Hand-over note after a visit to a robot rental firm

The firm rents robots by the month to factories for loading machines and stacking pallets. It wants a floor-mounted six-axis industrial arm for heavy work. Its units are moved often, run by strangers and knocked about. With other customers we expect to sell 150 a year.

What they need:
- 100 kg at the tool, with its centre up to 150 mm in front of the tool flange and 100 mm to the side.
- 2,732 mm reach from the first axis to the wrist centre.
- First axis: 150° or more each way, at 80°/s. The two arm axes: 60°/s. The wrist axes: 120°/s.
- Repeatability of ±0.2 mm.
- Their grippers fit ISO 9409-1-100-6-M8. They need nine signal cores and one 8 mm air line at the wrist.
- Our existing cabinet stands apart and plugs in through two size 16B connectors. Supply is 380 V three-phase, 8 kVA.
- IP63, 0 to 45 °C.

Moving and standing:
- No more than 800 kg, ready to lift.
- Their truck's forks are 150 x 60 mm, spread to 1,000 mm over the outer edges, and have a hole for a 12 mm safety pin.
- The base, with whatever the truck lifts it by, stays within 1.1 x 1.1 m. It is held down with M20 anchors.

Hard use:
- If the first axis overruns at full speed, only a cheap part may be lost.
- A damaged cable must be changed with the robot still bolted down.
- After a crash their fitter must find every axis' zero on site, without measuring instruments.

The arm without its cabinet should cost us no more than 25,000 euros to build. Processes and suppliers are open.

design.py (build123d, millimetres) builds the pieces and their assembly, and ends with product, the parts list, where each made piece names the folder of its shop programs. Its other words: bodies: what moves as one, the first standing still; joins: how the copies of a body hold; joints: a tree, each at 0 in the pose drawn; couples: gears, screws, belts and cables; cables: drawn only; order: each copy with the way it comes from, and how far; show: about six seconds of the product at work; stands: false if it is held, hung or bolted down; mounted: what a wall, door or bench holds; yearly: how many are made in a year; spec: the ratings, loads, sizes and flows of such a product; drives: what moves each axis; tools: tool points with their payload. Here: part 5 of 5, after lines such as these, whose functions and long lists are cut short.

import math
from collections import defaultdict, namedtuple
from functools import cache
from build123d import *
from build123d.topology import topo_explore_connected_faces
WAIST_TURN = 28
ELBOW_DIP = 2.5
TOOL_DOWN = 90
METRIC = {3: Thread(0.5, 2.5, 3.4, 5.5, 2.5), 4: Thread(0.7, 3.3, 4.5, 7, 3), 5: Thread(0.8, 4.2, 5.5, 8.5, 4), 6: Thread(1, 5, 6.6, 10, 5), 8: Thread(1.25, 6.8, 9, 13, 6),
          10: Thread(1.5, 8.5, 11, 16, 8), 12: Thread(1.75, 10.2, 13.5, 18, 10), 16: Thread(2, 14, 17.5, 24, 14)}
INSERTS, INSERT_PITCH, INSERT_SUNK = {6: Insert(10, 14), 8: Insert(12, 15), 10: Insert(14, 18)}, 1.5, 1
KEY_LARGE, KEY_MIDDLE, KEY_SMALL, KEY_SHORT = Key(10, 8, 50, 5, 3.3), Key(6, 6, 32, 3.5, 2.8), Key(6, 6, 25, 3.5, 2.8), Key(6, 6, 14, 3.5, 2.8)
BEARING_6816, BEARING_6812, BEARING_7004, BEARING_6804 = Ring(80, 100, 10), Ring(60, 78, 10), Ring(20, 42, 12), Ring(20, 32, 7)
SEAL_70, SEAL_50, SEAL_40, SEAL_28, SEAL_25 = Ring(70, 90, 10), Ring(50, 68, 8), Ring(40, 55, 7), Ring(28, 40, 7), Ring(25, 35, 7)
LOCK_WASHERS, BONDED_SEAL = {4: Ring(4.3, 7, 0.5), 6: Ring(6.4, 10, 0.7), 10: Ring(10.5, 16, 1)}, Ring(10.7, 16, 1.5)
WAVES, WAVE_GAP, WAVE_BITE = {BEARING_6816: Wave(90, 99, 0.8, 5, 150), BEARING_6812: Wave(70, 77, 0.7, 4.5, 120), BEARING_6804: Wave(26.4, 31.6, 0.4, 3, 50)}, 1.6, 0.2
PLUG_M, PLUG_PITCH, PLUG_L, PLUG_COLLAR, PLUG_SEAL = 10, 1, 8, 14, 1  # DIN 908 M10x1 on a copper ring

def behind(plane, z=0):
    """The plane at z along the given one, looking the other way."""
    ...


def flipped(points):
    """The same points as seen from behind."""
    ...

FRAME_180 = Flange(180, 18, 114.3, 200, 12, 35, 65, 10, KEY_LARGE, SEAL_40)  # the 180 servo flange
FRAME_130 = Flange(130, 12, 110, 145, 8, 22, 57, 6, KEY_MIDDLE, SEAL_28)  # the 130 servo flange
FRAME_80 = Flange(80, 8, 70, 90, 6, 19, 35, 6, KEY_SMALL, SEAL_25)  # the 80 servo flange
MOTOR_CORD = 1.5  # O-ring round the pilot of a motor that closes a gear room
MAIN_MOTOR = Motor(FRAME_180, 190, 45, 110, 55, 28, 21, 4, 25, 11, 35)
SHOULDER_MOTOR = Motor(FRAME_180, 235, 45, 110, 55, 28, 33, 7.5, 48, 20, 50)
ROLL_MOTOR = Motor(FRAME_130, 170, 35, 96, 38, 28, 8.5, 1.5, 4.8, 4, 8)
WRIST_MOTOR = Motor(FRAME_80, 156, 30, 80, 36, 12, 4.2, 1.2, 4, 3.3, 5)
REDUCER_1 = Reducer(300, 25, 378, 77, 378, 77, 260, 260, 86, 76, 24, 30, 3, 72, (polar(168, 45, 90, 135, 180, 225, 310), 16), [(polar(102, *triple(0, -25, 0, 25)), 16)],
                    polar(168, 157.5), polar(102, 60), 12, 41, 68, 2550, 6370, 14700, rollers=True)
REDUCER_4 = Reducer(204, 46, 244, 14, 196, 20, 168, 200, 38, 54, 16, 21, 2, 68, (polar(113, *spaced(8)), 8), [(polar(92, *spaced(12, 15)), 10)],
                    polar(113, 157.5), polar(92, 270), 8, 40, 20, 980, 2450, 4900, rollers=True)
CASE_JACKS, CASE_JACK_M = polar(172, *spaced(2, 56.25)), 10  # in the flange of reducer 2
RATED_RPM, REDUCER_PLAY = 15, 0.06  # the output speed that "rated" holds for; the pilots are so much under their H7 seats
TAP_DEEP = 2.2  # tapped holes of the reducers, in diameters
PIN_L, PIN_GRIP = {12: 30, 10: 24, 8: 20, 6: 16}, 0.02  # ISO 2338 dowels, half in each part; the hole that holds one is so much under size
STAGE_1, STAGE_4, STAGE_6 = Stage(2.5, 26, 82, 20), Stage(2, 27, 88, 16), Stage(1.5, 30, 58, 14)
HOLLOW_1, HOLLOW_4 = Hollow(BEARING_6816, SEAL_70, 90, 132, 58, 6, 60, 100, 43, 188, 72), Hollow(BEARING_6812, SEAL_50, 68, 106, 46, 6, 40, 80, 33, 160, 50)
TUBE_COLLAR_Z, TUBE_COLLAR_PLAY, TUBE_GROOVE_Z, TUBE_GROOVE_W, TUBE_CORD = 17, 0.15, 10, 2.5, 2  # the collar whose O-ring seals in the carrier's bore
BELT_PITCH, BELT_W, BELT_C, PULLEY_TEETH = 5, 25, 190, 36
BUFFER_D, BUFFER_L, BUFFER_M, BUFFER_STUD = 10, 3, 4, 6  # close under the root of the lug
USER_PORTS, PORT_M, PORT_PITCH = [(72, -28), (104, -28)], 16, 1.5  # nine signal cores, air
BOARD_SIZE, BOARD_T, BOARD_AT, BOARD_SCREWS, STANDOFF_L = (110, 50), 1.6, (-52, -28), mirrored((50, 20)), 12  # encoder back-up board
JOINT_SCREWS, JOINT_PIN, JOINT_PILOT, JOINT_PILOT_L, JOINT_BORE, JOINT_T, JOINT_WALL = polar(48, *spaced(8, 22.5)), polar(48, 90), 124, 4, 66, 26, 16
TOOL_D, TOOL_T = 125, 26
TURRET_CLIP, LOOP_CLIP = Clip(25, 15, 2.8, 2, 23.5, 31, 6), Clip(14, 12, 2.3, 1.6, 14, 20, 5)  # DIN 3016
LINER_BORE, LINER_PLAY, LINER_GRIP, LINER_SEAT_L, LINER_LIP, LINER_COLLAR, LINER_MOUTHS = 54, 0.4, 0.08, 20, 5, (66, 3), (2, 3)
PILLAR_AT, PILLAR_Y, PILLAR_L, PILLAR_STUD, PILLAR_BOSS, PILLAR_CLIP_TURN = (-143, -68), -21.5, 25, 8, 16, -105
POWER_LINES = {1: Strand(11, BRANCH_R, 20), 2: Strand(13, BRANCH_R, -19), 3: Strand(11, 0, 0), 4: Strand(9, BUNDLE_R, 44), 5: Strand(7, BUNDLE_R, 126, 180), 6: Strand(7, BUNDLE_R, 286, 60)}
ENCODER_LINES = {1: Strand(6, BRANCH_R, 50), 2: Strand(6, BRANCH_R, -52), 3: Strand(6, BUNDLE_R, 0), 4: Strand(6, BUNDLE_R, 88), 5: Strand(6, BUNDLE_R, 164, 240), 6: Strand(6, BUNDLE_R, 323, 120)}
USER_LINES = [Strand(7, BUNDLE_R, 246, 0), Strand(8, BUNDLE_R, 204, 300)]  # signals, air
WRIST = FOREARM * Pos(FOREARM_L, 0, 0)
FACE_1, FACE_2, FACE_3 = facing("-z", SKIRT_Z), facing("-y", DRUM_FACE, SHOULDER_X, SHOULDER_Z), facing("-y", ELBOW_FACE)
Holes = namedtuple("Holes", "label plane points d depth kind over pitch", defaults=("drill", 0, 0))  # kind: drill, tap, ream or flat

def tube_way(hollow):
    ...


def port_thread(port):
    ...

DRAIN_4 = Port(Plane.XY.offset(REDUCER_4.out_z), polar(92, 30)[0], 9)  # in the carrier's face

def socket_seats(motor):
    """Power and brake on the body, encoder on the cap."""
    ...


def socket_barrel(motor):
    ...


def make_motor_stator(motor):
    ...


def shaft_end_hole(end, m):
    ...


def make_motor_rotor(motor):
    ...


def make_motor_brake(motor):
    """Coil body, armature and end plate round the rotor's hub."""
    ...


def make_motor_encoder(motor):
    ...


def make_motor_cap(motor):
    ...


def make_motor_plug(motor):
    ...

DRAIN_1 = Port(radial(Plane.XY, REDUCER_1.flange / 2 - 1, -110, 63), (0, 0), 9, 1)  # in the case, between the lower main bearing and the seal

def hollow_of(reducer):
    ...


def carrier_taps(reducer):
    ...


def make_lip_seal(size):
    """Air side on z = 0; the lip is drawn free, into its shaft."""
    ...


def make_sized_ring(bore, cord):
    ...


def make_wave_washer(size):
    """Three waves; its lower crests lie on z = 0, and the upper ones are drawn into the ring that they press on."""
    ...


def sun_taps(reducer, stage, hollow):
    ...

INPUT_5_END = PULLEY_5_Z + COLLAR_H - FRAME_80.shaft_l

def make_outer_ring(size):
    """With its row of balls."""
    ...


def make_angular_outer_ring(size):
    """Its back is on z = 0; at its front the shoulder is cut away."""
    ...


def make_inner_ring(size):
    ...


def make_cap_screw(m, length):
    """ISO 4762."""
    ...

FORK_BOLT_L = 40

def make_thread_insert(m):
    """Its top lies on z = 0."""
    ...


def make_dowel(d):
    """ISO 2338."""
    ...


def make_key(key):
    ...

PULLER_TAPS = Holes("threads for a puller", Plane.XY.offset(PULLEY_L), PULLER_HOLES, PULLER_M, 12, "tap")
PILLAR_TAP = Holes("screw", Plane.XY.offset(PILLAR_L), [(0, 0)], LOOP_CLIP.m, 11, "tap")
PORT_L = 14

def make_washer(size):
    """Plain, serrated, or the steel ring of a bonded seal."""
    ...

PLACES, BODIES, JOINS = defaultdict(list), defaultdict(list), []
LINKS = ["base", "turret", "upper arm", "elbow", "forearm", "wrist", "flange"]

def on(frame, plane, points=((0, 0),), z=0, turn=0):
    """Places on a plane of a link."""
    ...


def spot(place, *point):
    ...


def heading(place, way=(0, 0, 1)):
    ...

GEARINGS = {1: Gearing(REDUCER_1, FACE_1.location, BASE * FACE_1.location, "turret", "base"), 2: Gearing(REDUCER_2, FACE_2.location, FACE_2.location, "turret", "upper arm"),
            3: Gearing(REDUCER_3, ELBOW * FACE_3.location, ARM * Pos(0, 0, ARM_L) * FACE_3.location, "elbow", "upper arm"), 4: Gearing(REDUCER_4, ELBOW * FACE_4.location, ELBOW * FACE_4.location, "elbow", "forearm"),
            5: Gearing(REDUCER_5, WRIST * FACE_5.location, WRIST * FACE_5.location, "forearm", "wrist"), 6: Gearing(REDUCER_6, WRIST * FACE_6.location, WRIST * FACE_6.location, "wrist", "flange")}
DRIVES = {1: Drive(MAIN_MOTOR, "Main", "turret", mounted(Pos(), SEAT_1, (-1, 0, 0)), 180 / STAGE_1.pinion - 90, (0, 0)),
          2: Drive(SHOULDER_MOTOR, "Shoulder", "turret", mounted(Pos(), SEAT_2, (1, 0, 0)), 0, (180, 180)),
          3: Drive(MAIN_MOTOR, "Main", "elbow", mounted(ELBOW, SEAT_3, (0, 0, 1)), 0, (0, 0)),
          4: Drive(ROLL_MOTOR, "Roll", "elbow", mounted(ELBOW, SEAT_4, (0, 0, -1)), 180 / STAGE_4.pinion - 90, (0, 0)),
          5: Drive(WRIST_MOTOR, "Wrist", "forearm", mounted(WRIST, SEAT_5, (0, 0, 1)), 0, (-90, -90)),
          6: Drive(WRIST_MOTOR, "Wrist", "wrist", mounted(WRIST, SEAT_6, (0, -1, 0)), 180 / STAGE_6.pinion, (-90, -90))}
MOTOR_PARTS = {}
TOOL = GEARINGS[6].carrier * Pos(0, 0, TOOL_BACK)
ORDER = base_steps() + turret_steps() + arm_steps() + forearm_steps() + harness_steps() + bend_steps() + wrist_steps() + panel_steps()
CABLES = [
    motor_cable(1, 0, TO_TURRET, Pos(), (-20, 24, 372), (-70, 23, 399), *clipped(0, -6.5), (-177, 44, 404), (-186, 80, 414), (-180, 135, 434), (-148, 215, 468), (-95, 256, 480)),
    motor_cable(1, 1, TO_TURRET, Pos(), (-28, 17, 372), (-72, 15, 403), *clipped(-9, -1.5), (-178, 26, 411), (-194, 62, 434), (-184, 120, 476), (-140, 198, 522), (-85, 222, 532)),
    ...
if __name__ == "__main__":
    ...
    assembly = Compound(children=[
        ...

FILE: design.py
        *[place * make_motor_brake(MAIN_MOTOR) for place in PLACES["Main motor brake"]],  # Main motor brake
        *[place * make_motor_encoder(MAIN_MOTOR) for place in PLACES["Main motor encoder"]],  # Main motor encoder
        *[place * make_motor_cap(MAIN_MOTOR) for place in PLACES["Main motor cap"]],  # Main motor cap
        *[place * make_lip_seal(FRAME_180.seal) for place in PLACES["Main motor oil seal"]],  # Main motor oil seal
        PLACES["Shoulder motor stator"][0] * make_motor_stator(SHOULDER_MOTOR),  # Shoulder motor stator-1
        PLACES["Shoulder motor rotor"][0] * make_motor_rotor(SHOULDER_MOTOR),  # Shoulder motor rotor-1
        PLACES["Shoulder motor brake"][0] * make_motor_brake(SHOULDER_MOTOR),  # Shoulder motor brake-1
        PLACES["Shoulder motor encoder"][0] * make_motor_encoder(SHOULDER_MOTOR),  # Shoulder motor encoder-1
        PLACES["Shoulder motor cap"][0] * make_motor_cap(SHOULDER_MOTOR),  # Shoulder motor cap-1
        PLACES["Shoulder motor oil seal"][0] * make_lip_seal(FRAME_180.seal),  # Shoulder motor oil seal-1
        PLACES["Roll motor stator"][0] * make_motor_stator(ROLL_MOTOR),  # Roll motor stator-1
        PLACES["Roll motor rotor"][0] * make_motor_rotor(ROLL_MOTOR),  # Roll motor rotor-1
        PLACES["Roll motor brake"][0] * make_motor_brake(ROLL_MOTOR),  # Roll motor brake-1
        PLACES["Roll motor encoder"][0] * make_motor_encoder(ROLL_MOTOR),  # Roll motor encoder-1
        PLACES["Roll motor cap"][0] * make_motor_cap(ROLL_MOTOR),  # Roll motor cap-1
        PLACES["Roll motor oil seal"][0] * make_lip_seal(FRAME_130.seal),  # Roll motor oil seal-1
        *[place * make_motor_stator(WRIST_MOTOR) for place in PLACES["Wrist motor stator"]],  # Wrist motor stator
        *[place * make_motor_rotor(WRIST_MOTOR) for place in PLACES["Wrist motor rotor"]],  # Wrist motor rotor
        *[place * make_motor_brake(WRIST_MOTOR) for place in PLACES["Wrist motor brake"]],  # Wrist motor brake
        *[place * make_motor_encoder(WRIST_MOTOR) for place in PLACES["Wrist motor encoder"]],  # Wrist motor encoder
        *[place * make_motor_cap(WRIST_MOTOR) for place in PLACES["Wrist motor cap"]],  # Wrist motor cap
        *[place * make_lip_seal(FRAME_80.seal) for place in PLACES["Wrist motor oil seal"]],  # Wrist motor oil seal
        *[place * make_motor_plug(MAIN_MOTOR) for place in PLACES["Power plug M28"]],  # Power plug M28
        *[place * make_motor_plug(MAIN_MOTOR) for place in PLACES["Encoder plug M28"]],  # Encoder plug M28

        *[place * make_motor_plug(WRIST_MOTOR) for place in PLACES["Power plug M12"]],  # Power plug M12
        *[place * make_motor_plug(WRIST_MOTOR) for place in PLACES["Encoder plug M12"]],  # Encoder plug M12
        *[place * make_inner_ring(BEARING_7004) for place in PLACES["Bearing 7004 inner ring"]],  # Bearing 7004 inner ring
        *[place * make_angular_outer_ring(BEARING_7004) for place in PLACES["Bearing 7004 outer ring"]],  # Bearing 7004 outer ring
        *[place * make_inner_ring(BEARING_6812) for place in PLACES["Bearing 60x78 inner ring"]],  # Bearing 60x78 inner ring
        *[place * make_outer_ring(BEARING_6812) for place in PLACES["Bearing 60x78 outer ring"]],  # Bearing 60x78 outer ring
        *[place * make_inner_ring(BEARING_6804) for place in PLACES["Bearing 6804 inner ring"]],  # Bearing 6804 inner ring
        *[place * make_outer_ring(BEARING_6804) for place in PLACES["Bearing 6804 outer ring"]],  # Bearing 6804 outer ring
        *[place * make_inner_ring(BEARING_6816) for place in PLACES["Bearing 80x100 inner ring"]],  # Bearing 80x100 inner ring
        *[place * make_outer_ring(BEARING_6816) for place in PLACES["Bearing 80x100 outer ring"]],  # Bearing 80x100 outer ring
        *[place * make_washer(BONDED_SEAL) for place in PLACES["Bonded seal M10"]],  # Bonded seal M10
        PLACES["Wave washer 100"][0] * make_wave_washer(WAVES[BEARING_6816]),  # Wave washer 100-1
        PLACES["Wave washer 78"][0] * make_wave_washer(WAVES[BEARING_6812]),  # Wave washer 78-1
        PLACES["Wave washer 32"][0] * make_wave_washer(WAVES[BEARING_6804]),  # Wave washer 32-1
        *[place * make_dowel(10) for place in PLACES["Dowel 10"]],  # Dowel 10
        *[place * make_dowel(12) for place in PLACES["Dowel 12"]],  # Dowel 12
        *[place * make_dowel(6) for place in PLACES["Dowel 6"]],  # Dowel 6
        *[place * make_dowel(8) for place in PLACES["Dowel 8"]],  # Dowel 8
        *[place * make_key(KEY_LARGE) for place in PLACES["Key 10x50"]],  # Key 10x50
        PLACES["Key 6x14"][0] * make_key(KEY_SHORT),  # Key 6x14-1
        *[place * make_key(KEY_SMALL) for place in PLACES["Key 6x25"]],  # Key 6x25
        PLACES["Key 6x32"][0] * make_key(KEY_MIDDLE),  # Key 6x32-1
        PLACES["Lock washer M10"][0] * make_washer(LOCK_WASHERS[10]),  # Lock washer M10-1
        *[place * make_washer(LOCK_WASHERS[6]) for place in PLACES["Lock washer M6"]],  # Lock washer M6
        *[place * make_washer(LOCK_WASHERS[4]) for place in PLACES["Lock washer M4"]],  # Lock washer M4
        PLACES["O-ring 110x1.5"][0] * make_sized_ring(110, MOTOR_CORD),  # O-ring 110x1.5-1
        PLACES["O-ring 114x1.5"][0] * make_sized_ring(114, MOTOR_CORD),  # O-ring 114x1.5-1
        PLACES["O-ring 50x2"][0] * make_sized_ring(50, TUBE_CORD),  # O-ring 50x2-1
        PLACES["O-ring 70x1.5"][0] * make_sized_ring(70, MOTOR_CORD),  # O-ring 70x1.5-1
        PLACES["O-ring 72x2"][0] * make_sized_ring(72, TUBE_CORD),  # O-ring 72x2-1
        PLACES["Seal 25"][0] * make_lip_seal(SEAL_25),  # Seal 25-1
        *[place * make_lip_seal(SEAL_50) for place in PLACES["Seal 50"]],  # Seal 50
        PLACES["Seal 70"][0] * make_lip_seal(SEAL_70),  # Seal 70-1
        *[place * make_thread_insert(6) for place in PLACES["Thread insert M6"]],  # Thread insert M6
        *[place * make_thread_insert(8) for place in PLACES["Thread insert M8"]],  # Thread insert M8
        *[place * make_thread_insert(10) for place in PLACES["Thread insert M10"]],  # Thread insert M10
        *[place * make_cap_screw(3, 6) for place in PLACES["Screw M3x6"]],  # Screw M3x6
        *[place * make_cap_screw(3, 8) for place in PLACES["Screw M3x8"]],  # Screw M3x8
        *[place * make_cap_screw(4, 8) for place in PLACES["Screw M4x8"]],  # Screw M4x8
        *[place * make_cap_screw(4, 10) for place in PLACES["Screw M4x10"]],  # Screw M4x10
        *[place * make_cap_screw(4, 20) for place in PLACES["Screw M4x20"]],  # Screw M4x20
        *[place * make_cap_screw(5, 10) for place in PLACES["Screw M5x10"]],  # Screw M5x10
        *[place * make_cap_screw(5, 12) for place in PLACES["Screw M5x12"]],  # Screw M5x12
        *[place * make_cap_screw(5, 16) for place in PLACES["Screw M5x16"]],  # Screw M5x16
        *[place * make_cap_screw(5, 20) for place in PLACES["Painted screw M5x20"]],  # Painted screw M5x20
        *[place * make_cap_screw(6, 10) for place in PLACES["Screw M6x10"]],  # Screw M6x10
        *[place * make_cap_screw(6, 14) for place in PLACES["Screw M6x14"]],  # Screw M6x14
        *[place * make_cap_screw(6, 16) for place in PLACES["Screw M6x16"]],  # Screw M6x16
        *[place * make_cap_screw(6, 20) for place in PLACES["Screw M6x20"]],  # Screw M6x20
        *[place * make_cap_screw(6, 45) for place in PLACES["Screw M6x45"]],  # Screw M6x45
        *[place * make_cap_screw(6, 50) for place in PLACES["Screw M6x50"]],  # Screw M6x50
        *[place * make_cap_screw(6, 50) for place in PLACES["Painted screw M6x50"]],  # Painted screw M6x50
        *[place * make_cap_screw(6, 55) for place in PLACES["Painted screw M6x55"]],  # Painted screw M6x55
        *[place * make_cap_screw(8, 30) for place in PLACES["Painted screw M8x30"]],  # Painted screw M8x30
        *[place * make_cap_screw(8, 25) for place in PLACES["Screw M8x25"]],  # Screw M8x25
        *[place * make_cap_screw(10, 25) for place in PLACES["Screw M10x25"]],  # Screw M10x25
        *[place * make_cap_screw(10, 35) for place in PLACES["Painted screw M10x35"]],  # Painted screw M10x35
        *[place * make_cap_screw(10, 40) for place in PLACES["Screw M10x40"]],  # Screw M10x40
        *[place * make_cap_screw(10, 100) for place in PLACES["Screw M10x100"]],  # Screw M10x100
        *[place * make_cap_screw(12, 35) for place in PLACES["Screw M12x35"]],  # Screw M12x35
        *[place * make_cap_screw(12, 40) for place in PLACES["Painted screw M12x40"]],  # Painted screw M12x40
        *[place * make_cap_screw(12, 45) for place in PLACES["Painted screw M12x45"]],  # Painted screw M12x45
        *[place * make_cap_screw(12, 50) for place in PLACES["Painted screw M12x50"]],  # Painted screw M12x50
        *[place * make_cap_screw(16, 45) for place in PLACES["Screw M16x45"]],  # Screw M16x45
        *[place * make_cap_screw(16, 55) for place in PLACES["Painted screw M16x55"]],  # Painted screw M16x55
        *[place * make_cap_screw(16, 90) for place in PLACES["Painted screw M16x90"]],  # Painted screw M16x90
        *[place * make_cap_screw(16, 120) for place in PLACES["Screw M16x120"]],  # Screw M16x120
    ])

# ================================================================ product
ORANGE, BLACK, BLACKENED = "#f28c00 paint", "black paint", "blackened steel"


def made(folder, material, finish):
    return {"folder": folder, "material": material, "finish": finish}


def bought(name, material, finish, grams=None, threads=()):
    return {"bought": name, "material": material, "finish": finish, **({"grams": round(grams)} if grams else {}), **({"threads": list(threads)} if threads else {})}


def thread(male, d, pitch, place, length):
    """From the place's origin along its z."""
    return {"male": male, "d": d, "pitch": pitch, "from": spot(place, 0, 0, 0), "to": spot(place, 0, 0, length)}


def tapped(*groups):
    return [thread(False, holes.d, holes.pitch or METRIC[holes.d].pitch, place, -holes.depth) for holes in groups for place in on(Pos(), holes.plane, holes.points)]


PLUG_PITCHES = {28: 1.5, 12: 1}


def motor_pieces(kind, motor):
    frame, grams = motor.frame, 1000 * motor.kg
    title = f"AC servo motor {frame.size} frame, {motor.kw:g} kW, {motor.torque:g} N m, 400 V {motor.amps:g} A, IP65, with shaft oil seal, thermal protector, 24 V brake of {motor.brake} N m and 23-bit absolute encoder"
    power, signal = [[thread(True, motor.socket, PLUG_PITCHES[motor.socket], seat.location, socket_barrel(motor))] for seat in socket_seats(motor)]
    return {f"{kind} motor stator": bought(title, "steel", BLACK, 0.68 * grams, power),
            f"{kind} motor rotor": bought(title, "steel", "steel", 0.22 * grams, tapped(shaft_end_hole(Plane.XY.offset(frame.shaft_l), frame.end_m))),
            f"{kind} motor brake": bought(title, "steel", "zinc steel", 0.07 * grams),
            f"{kind} motor oil seal": bought(title, "rubber NBR", "black rubber"),
            f"{kind} motor encoder": bought(title, "aluminium", "black plastic", 80),
            f"{kind} motor cap": bought(title, "aluminium", BLACK, 0.03 * grams - 80, signal)}


def reducer_pieces(n, driven, case, share, threads=()):
    """case, share: the parts of the mass that the case and the driven piece have."""
    reducer = GEARINGS[n].reducer
    title = (f"{'hollow ' * bool(hollow_of(reducer))}cycloidal reducer {reducer.ratio}:1, {reducer.rated} N m at {RATED_RPM} rpm, {reducer.peak} N m peak, "
             f"{'taper roller' if reducer.rollers else 'ball'} main bearings for a tilting moment of {reducer.tilt} N m")
    grams, (points, m) = 1000 * reducer.kg, reducer.case
    case_taps = {1: [Holes("case screws", behind(Plane.XY), flipped(points), m, TAP_DEEP * m), port_thread(DRAIN_1)],
                 2: [Holes("jacking holes", Plane.XY.offset(reducer.flange_t), CASE_JACKS, CASE_JACK_M, reducer.flange_t)]}.get(n, [])
    return {f"Reducer {n} case": bought(title, "steel", BLACK if n == 1 else ORANGE, case * grams, tapped(*case_taps)),
            f"Reducer {n} carrier": bought(title, "steel", ORANGE if n in (4, 5) else BLACKENED, (0.94 - case - share) * grams, tapped(*carrier_taps(reducer), *[port_thread(DRAIN_4)] * (n == 4))),
            f"Reducer {n} main bearing": bought(title, "bearing steel 100Cr6", "steel", 0.03 * grams),
            **{f"Reducer {n} {seal}": bought(title, "rubber NBR", "black rubber") for seal in ["output seal", "pilot ring", "face ring"] + ["outer face ring"] * (n == 1)},
            f"Reducer {n} {driven}": bought(title, "steel", "steel", share * grams, threads)}


def ring_pieces(name, title):
    return {f"Bearing {name} {ring} ring": bought(title, "bearing steel 100Cr6", "steel") for ring in ("outer", "inner")}


PORT_THREAD = [thread(True, PORT_M, PORT_PITCH, Pos(), -PORT_L)]
PIECES = {
    "Base": made("base", "ductile iron", BLACK),
    "Turret": made("turret", "ductile iron", ORANGE),
    "Upper arm": made("upper_arm", "ductile iron", ORANGE),
    "Elbow housing": made("elbow_housing", "aluminium A356", ORANGE),
    "Forearm tube": made("forearm_tube", "aluminium A356", ORANGE),
    "Wrist housing": made("wrist_housing", "aluminium A356", ORANGE),
    "Wrist cover": made("wrist_cover", "aluminium A356", ORANGE),
    "Wrist body": made("wrist_body", "ductile iron", ORANGE),
    "Tool flange": made("tool_flange", "steel C45", BLACKENED),
    "Pinion 1": made("pinion_1", "case-hardening steel 16MnCr5", "steel"),
    "Pinion 4": made("pinion_4", "case-hardening steel 16MnCr5", "steel"),
    "Pinion 6": made("pinion_6", "case-hardening steel 16MnCr5", "steel"),
    "Centre gear 1": made("centre_gear_1", "case-hardening steel 16MnCr5", "steel"),
    "Centre gear 4": made("centre_gear_4", "case-hardening steel 16MnCr5", "steel"),
    "Input wheel 6": made("input_wheel_6", "case-hardening steel 16MnCr5", "steel"),
    "Large end washer": made("large_end_washer", "steel C45", BLACKENED),
    "Small end washer": made("small_end_washer", "steel C45", BLACKENED),
    "Cable tube 1": made("cable_tube_1", "steel C45", "steel"),
    "Cable tube 4": made("cable_tube_4", "steel C45", "steel"),
    "Fork pocket": made("fork_pocket", "structural steel S355", BLACK),
    "Stop block": made("stop_block", "structural steel S355", BLACKENED),
    "Connector plate": made("connector_plate", "mild steel S235", BLACK),
    "Connector gasket": made("connector_gasket", "rubber NBR", "black rubber"),
    "Battery lid": made("battery_lid", "mild steel S235", BLACK),
    "Lid gasket": made("lid_gasket", "rubber NBR", "black rubber"),
    "Cover gasket": made("cover_gasket", "rubber NBR", "black rubber"),
    "Motor plate": made("motor_plate", "mild steel S235", "zinc steel"),
    "Bearing retainer": made("bearing_retainer", "mild steel S235", "zinc steel"),
    "Hub cover": made("hub_cover", "mild steel S235", "zinc steel"),
    "Conduit bracket": made("conduit_bracket", "mild steel S235", BLACK),
    "Back-up board": made("backup_board", "FR4", "green"),
    "Large gauge cover": made("large_gauge_cover", "stainless steel 304", "stainless steel"),
    "Small gauge cover": made("small_gauge_cover", "stainless steel 304", "stainless steel"),
    "Fork foot": made("fork_foot", "structural steel S355", BLACK),
    "Tension cam": made("tension_cam", "mild steel S235", "zinc steel"),
    "Tube liner": made("tube_liner", "acetal (POM)", "white plastic"),
    **motor_pieces("Main", MAIN_MOTOR), **motor_pieces("Shoulder", SHOULDER_MOTOR), **motor_pieces("Roll", ROLL_MOTOR), **motor_pieces("Wrist", WRIST_MOTOR),
    **reducer_pieces(1, "sun gear", 0.42, 0.025, tapped(sun_taps(REDUCER_1, STAGE_1, HOLLOW_1))), **reducer_pieces(2, "input gear", 0.22, 0.015), **reducer_pieces(3, "input gear", 0.3, 0.04),
    **reducer_pieces(4, "sun gear", 0.28, 0.055, tapped(sun_taps(REDUCER_4, STAGE_4, HOLLOW_4))),
    **reducer_pieces(5, "input shaft", 0.42, 0.06, tapped(shaft_end_hole(behind(Plane.XY, INPUT_5_END), FRAME_80.end_m))), **reducer_pieces(6, "input shaft", 0.42, 0.035),
    **ring_pieces("80x100", "deep groove ball bearing 6816, 80 x 100 x 10"), **ring_pieces("60x78", "deep groove ball bearing 6812, 60 x 78 x 10"),
    **ring_pieces("7004", "angular contact ball bearing 7004 B, 20 x 42 x 12, sealed 2RS, matched back to back with light preload"), **ring_pieces("6804", "BEARING 6804"),  # the 7004 run outside the grease
    **{f"Seal {size.d}": bought(f"rotary shaft seal {size.d} x {size.od} x {size.w}, type A, nbr", "rubber NBR", "black rubber") for size in (SEAL_70, SEAL_50, SEAL_25)},
    **{f"Key {size.b}x{size.l}": bought(f"parallel key DIN6885 A {size.b} x {size.h} x {size.l}, steel C45", "steel C45", "steel") for size in (KEY_LARGE, KEY_MIDDLE, KEY_SMALL, KEY_SHORT)},
    **{f"Dowel {d}": {"bought": f"ISO2338 {d}x{length}"} for d, length in PIN_L.items()},
    **{name: {"bought": "ISO4762 " + name.split()[-1], "finish": ORANGE if name.startswith("Painted") else BLACKENED} for name in PLACES if "crew M" in name},
    **{f"{kind} plug M{d}": bought(f"angled servo plug M{d}, keyed, IP65, with cable gland, {rating}", "zinc", "black plastic", grams, [thread(False, d, PLUG_PITCHES[d], Pos(), d / 2)])
       for kind, d, rating, grams in (("Power", 28, "630 V 46 A", 140), ("Power", 12, "630 V 12 A", 30), ("Encoder", 28, "shielded, 60 V 3 A", 130), ("Encoder", 12, "shielded, 30 V 2 A", 30))},
    **{name: {"bought": "ORING " + name.split()[-1], "material": "rubber NBR"} for name in PLACES if name.startswith("O-ring")},
    **{f"Lock washer M{m}": bought(f"serrated lock washer M{m}, {size.d:g} x {size.od} x {size.w:g}", "spring steel", BLACKENED) for m, size in LOCK_WASHERS.items()},
    "Bonded seal M10": bought(f"bonded seal M10, {BONDED_SEAL.d:g} x {BONDED_SEAL.od} x {BONDED_SEAL.w:g}, nitrile, 400 bar", "steel", "zinc steel"),
    **{f"Wave washer {size.od}": {**bought(f"wave spring washer for a {size.od} bearing seat, {wave.od:g} x {wave.d:g} x {wave.t:g}, free height {wave.free:g}, {wave.newtons} N at {WAVE_GAP:g}", "spring steel", "steel"), "flexible": True}
       for size, wave in WAVES.items()},
    **{f"Thread insert M{m}": bought(f"solid thread insert for light alloy, M{m} in M{size.d} x {INSERT_PITCH}, {size.l} long, hardened and zinc-plated", "steel", "zinc steel",
                                     threads=[thread(True, size.d, INSERT_PITCH, Pos(), -size.l), thread(False, m, METRIC[m].pitch, Pos(), -size.l)]) for m, size in INSERTS.items()},
    "Button screw": {"bought": "ISO7380 M4x8", "finish": BLACKENED},
    "Gauge cover screw": {"bought": "ISO7380 M3x6", "finish": BLACKENED},
    "Fork bolt": {"bought": f"ISO4017 M16x{FORK_BOLT_L}", "finish": BLACKENED},
    "Washer M6": {"bought": "ISO7089 M6"},
    "Washer M10": {"bought": "ISO7089 M10"},
    "Earth nut": {"bought": "ISO4032 M6"},
    "Port nut": {"bought": f"ISO4035 M{PORT_M}x{PORT_PITCH}"},
    "Earth lug": bought("bare crimp lug DIN 46234 6-6, for the earth wire", "copper", "tin"),
    **{name: bought("screw plug DIN908 M10x1 with copper ring, steel, hexagon socket 5", "steel", finish, threads=[thread(True, PLUG_M, PLUG_PITCH, Pos(), PLUG_SEAL - PLUG_L)])
       for name, finish in (("Grease plug", ORANGE), ("Bare grease plug", BLACKENED))},
    "Buffer": bought(f"polyurethane stop pad {BUFFER_D} x {BUFFER_L} M{BUFFER_M}, one stud", "TPU", "black rubber", threads=[thread(True, BUFFER_M, METRIC[BUFFER_M].pitch, Pos(), -BUFFER_STUD)]),
    "Pulley": bought(f"timing pulley HTD 5M, {PULLEY_TEETH} teeth, {BELT_W} mm belt, bore {FRAME_80.shaft}, keyway, two puller threads", "aluminium", "aluminium", threads=tapped(PULLER_TAPS)),
    "Belt": bought(f"timing belt round-tooth 5 mm, {BELT_W} wide, endless, {2 * BELT_C + PULLEY_TEETH * BELT_PITCH} long", "rubber CR", "black rubber"),
    "Conduit clamp": bought("conduit holder NW36, polyamide", "PA6", "black plastic"),
    **{name: bought(f"split cable entry frame for a 16B cut-out, polyamide, IP66, with gasket and slit inserts for {count} lines", "PA6", "black plastic", 70)
       for name, count in (("Power entry", len(POWER_LINES)), ("Encoder entry", len(ENCODER_LINES) + len(USER_LINES)))},
    **{name: bought(f"rubber-lined cable clip DIN 3016, {size.d} x {size.w}, M{size.m}", "steel", "zinc steel", grams) for name, size, grams in (("Cable clip", TURRET_CLIP, 16), ("Loop clip", LOOP_CLIP, 8))},
    "Turret bush": bought(f"slit open grommet for a {tube_way(HOLLOW_1)} hole, bore {LINER_BORE}, nitrile", "rubber NBR", "black rubber"),
    "Cable bush": bought(f"slit multi-hole cable bush for a {JOINT_BORE} hole, nitrile", "rubber NBR", "black rubber"),
    **{f"{kind} coupling": bought(f"in-line cable connector M12, plug and socket, keyed, IP67, {rating}", "PA6", "black plastic", 30) for kind, rating in (("Power", "630 V 12 A"), ("Encoder", "shielded, 30 V 2 A"))},
    "Pillar": bought(f"male-female hexagon pillar M{LOOP_CLIP.m} x {PILLAR_L} + {PILLAR_STUD}, 8 across flats, steel", "steel", "zinc steel",
                     threads=[thread(True, LOOP_CLIP.m, METRIC[LOOP_CLIP.m].pitch, Pos(), -PILLAR_STUD), *tapped(PILLAR_TAP)]),
    "Power socket": bought("heavy-duty connector 16B, bulkhead housing, keyed, IP65, frame with earth and four clip-in modules: three of 3 poles 690 V 40 A with 4 of 10 A, one of 20 poles 500 V 16 A", "aluminium", "grey paint", 280),
    "Encoder socket": bought("heavy-duty connector 16B, shielded bulkhead housing, keyed, IP65, frame with four clip-in modules of 8, 8, 8 and 25 poles, 50 V 4 A", "aluminium", "grey paint", 260),
    "Signal socket": bought("circular connector M16, 12 pins, panel feed-through with a plug on its inner side, keyed, 60 V, 3 A", "brass", "nickel", 25, PORT_THREAD),
    "Air union": bought("push-in bulkhead union M16x1.5, 8 mm tube, 10 bar", "brass", "nickel", 30, PORT_THREAD),
    "Standoff": bought(f"brass board pillar M3 x {STANDOFF_L}, tapped through", "brass", "brass", threads=[thread(False, 3, 0.5, Pos(), STANDOFF_L)]),
}


def hinge(name, link, body, place, way=(0, 0, 1), **more):
    return {"name": name, "type": "hinge", "on": link, "moves": body, "at": spot(place, 0, 0, 0), "axis": heading(place, way), **more}


# axis: place, direction there, range from the pose as drawn, speed, ratio of the spur stage or belt before the reducer
# The ranges are the controller's; only axis 1 has a stop beyond them.
AXES = {1: (FACE_1.location, (0, 0, -1), [-165 - WAIST_TURN, 165 - WAIST_TURN], 93, STAGE_1.wheel / STAGE_1.pinion),
        2: (FACE_2.location, (0, 0, 1), [-90, 80], 70, None),
        3: (GEARINGS[3].case, (0, 0, 1), [-75 + ELBOW_DIP, 105 + ELBOW_DIP], 74, None),
        4: (GEARINGS[4].case, (0, 0, 1), [-180, 180], 137, STAGE_4.wheel / STAGE_4.pinion),
        5: (WRIST, (0, 1, 0), [-90 - TOOL_DOWN, 98 - TOOL_DOWN], 148, 1),
        6: (TOOL, (0, 0, 1), [-360, 360], 233, STAGE_6.wheel / STAGE_6.pinion)}
JOINTS = [hinge(f"axis {n}", LINKS[n - 1], LINKS[n], place, way, range=limits) for n, (place, way, limits, *_) in AXES.items()]
JOINTS += [hinge(f"rotor {n}", motor.link, f"rotor {n}", motor.place) for n, motor in DRIVES.items()]
JOINTS += [hinge(body, GEARINGS[n].case_link, body, GEARINGS[n].case) for n, body in ((1, "sun 1"), (4, "sun 4"), (5, "input 5"), (6, "input 6"))]


def through_reducer(n, body, driven, sign):
    return {"follows": body, "drive": f"axis {n}", "ratio": sign * GEARINGS[n].reducer.ratio, "between": [f"Reducer {n} {driven}-1", f"Reducer {n} carrier-1"], "unit": True}


def through_spurs(n, stage, body, wheel, sign=-1):
    return {"follows": f"rotor {n}", "drive": body, "ratio": sign * stage.wheel / stage.pinion, "between": [f"Pinion {n}-1", f"{wheel} {n}-1"]}


COUPLES = [through_reducer(1, "sun 1", "sun gear", -1), through_spurs(1, STAGE_1, "sun 1", "Centre gear"),
           through_reducer(2, "rotor 2", "input gear", 1), through_reducer(3, "rotor 3", "input gear", -1),
           through_reducer(4, "sun 4", "sun gear", -1), through_spurs(4, STAGE_4, "sun 4", "Centre gear"),
           through_reducer(5, "input 5", "input shaft", 1), {"follows": "rotor 5", "drive": "input 5", "between": ["Pulley-2", "Pulley-1"], "belt": "Belt-1"},
           through_reducer(6, "input 6", "input shaft", 1), through_spurs(6, STAGE_6, "input 6", "Input wheel")]
PAYLOAD = 100  # with its centre up to 190 off the flange's face, which is the rated torque of axis 5
REDUCER_PASSES, STAGE_PASSES, MOTOR_PEAK = 0.85, 0.97, 3  # efficiencies; a motor's peak torque over its continuous one


def drive(n):
    """The joint gets what the motor gives through its gearing, or what the reducer bears if that is less."""
    *_, speed, stage = AXES[n]
    reducer = GEARINGS[n].reducer
    given = DRIVES[n].motor.torque * reducer.ratio * REDUCER_PASSES * (stage * STAGE_PASSES if stage else 1)
    rated, peak = min(given, reducer.rated), min(MOTOR_PEAK * given, reducer.peak)
    return {"joint": f"axis {n}", "by": MOTOR_PARTS[n], "rated": int(rated), "peak": int(peak), "speed": speed, "brake": True}


product = {
    "name": "Six-axis industrial arm",
    "yearly": 150,
    "pieces": PIECES,
    "bodies": dict(BODIES),
    "joins": JOINS,  # the bearings' outer rings are a push fit, and shut in by shoulders
    "joints": JOINTS,
    "couples": COUPLES,
    "drives": [drive(n) for n in AXES],
    "tools": [{"on": "Tool flange-1", "at": spot(TOOL, 0, 0, TOOL_T), "payload_kg": PAYLOAD}],
    # The cabinet (380 V three-phase, 8 kVA) holds the mains breaker, the six servo drivers, the fused brake outputs and the two-channel stop circuit, which cuts the drivers and drops the brakes.
    # Rail 400 V: driver n, power socket, power cable n, motor n. Rated current: 11 A on 1.5 mm2 (1, 3), 20 A on 2.5 mm2 (2), 4 A on 1 mm2 (4), 3.3 A on 0.5 mm2 (5, 6).
    # Each driver's limit is set to its joint's peak torque: 26, 35, 17.5, 12, 8 and 10 A on axes 1 to 6.
    # Rail 24 V, 4.5 A: brake output n, power socket, a pair in power cable n, brake n (1 A on 1 to 3, 0.5 A on 4 to 6).
    # Rail 5 V, 0.9 A: encoder input of driver n, encoder socket, shielded encoder cable n, encoder n.
    # Rail 3.6 V, 0.2 mA: cells of the back-up board, its fuse, red and black leads, encoder socket, a pair in each encoder cable; it keeps the turn counts while the cabinet is off.
    # Earth: power socket, green and yellow wires to the stud on the connector plate and on to the base; a core in each power cable earths its motor and the link that this is screwed to.
    # The upper arm holds sheathed cables only. For the user: nine cores (60 V, 3 A) and air (10 bar) from base to wrist.
    # The cables of motor 6 pass the power and the encoder coupling on their way.
    "cables": CABLES,
    "order": ORDER,
    "show": [{"move": {"axis 2": -38, "axis 3": 8, "axis 5": -32.5}, "seconds": 1.1},
             {"move": {"axis 2": 10, "axis 3": 0, "axis 5": 7.5, "axis 6": 120}, "seconds": 1.1},
             {"move": {"axis 1": -100, "axis 2": -20, "axis 3": 35, "axis 4": 90, "axis 5": -100, "axis 6": -120}, "seconds": 1.6},
             {"move": {"axis 1": -60, "axis 2": -50, "axis 3": 60, "axis 4": -30, "axis 5": -70, "axis 6": 0}, "seconds": 1.1},
             {"move": {f"axis {n}": 0 for n in AXES}, "seconds": 1.1}],
    "stands": False,
    "mounted": ["Base-1"],
    "spec": {"grams": 655000, "volts": 380, "watts": 8000, "ip": 63, "mates": [["Tool flange-1", "PCD 100"]], "loads": [{"on": "Tool flange-1", "newtons": 10 * PAYLOAD, "way": [0, 0, -1], "at": spot(TOOL, 0, 0, TOOL_T)}]},
}
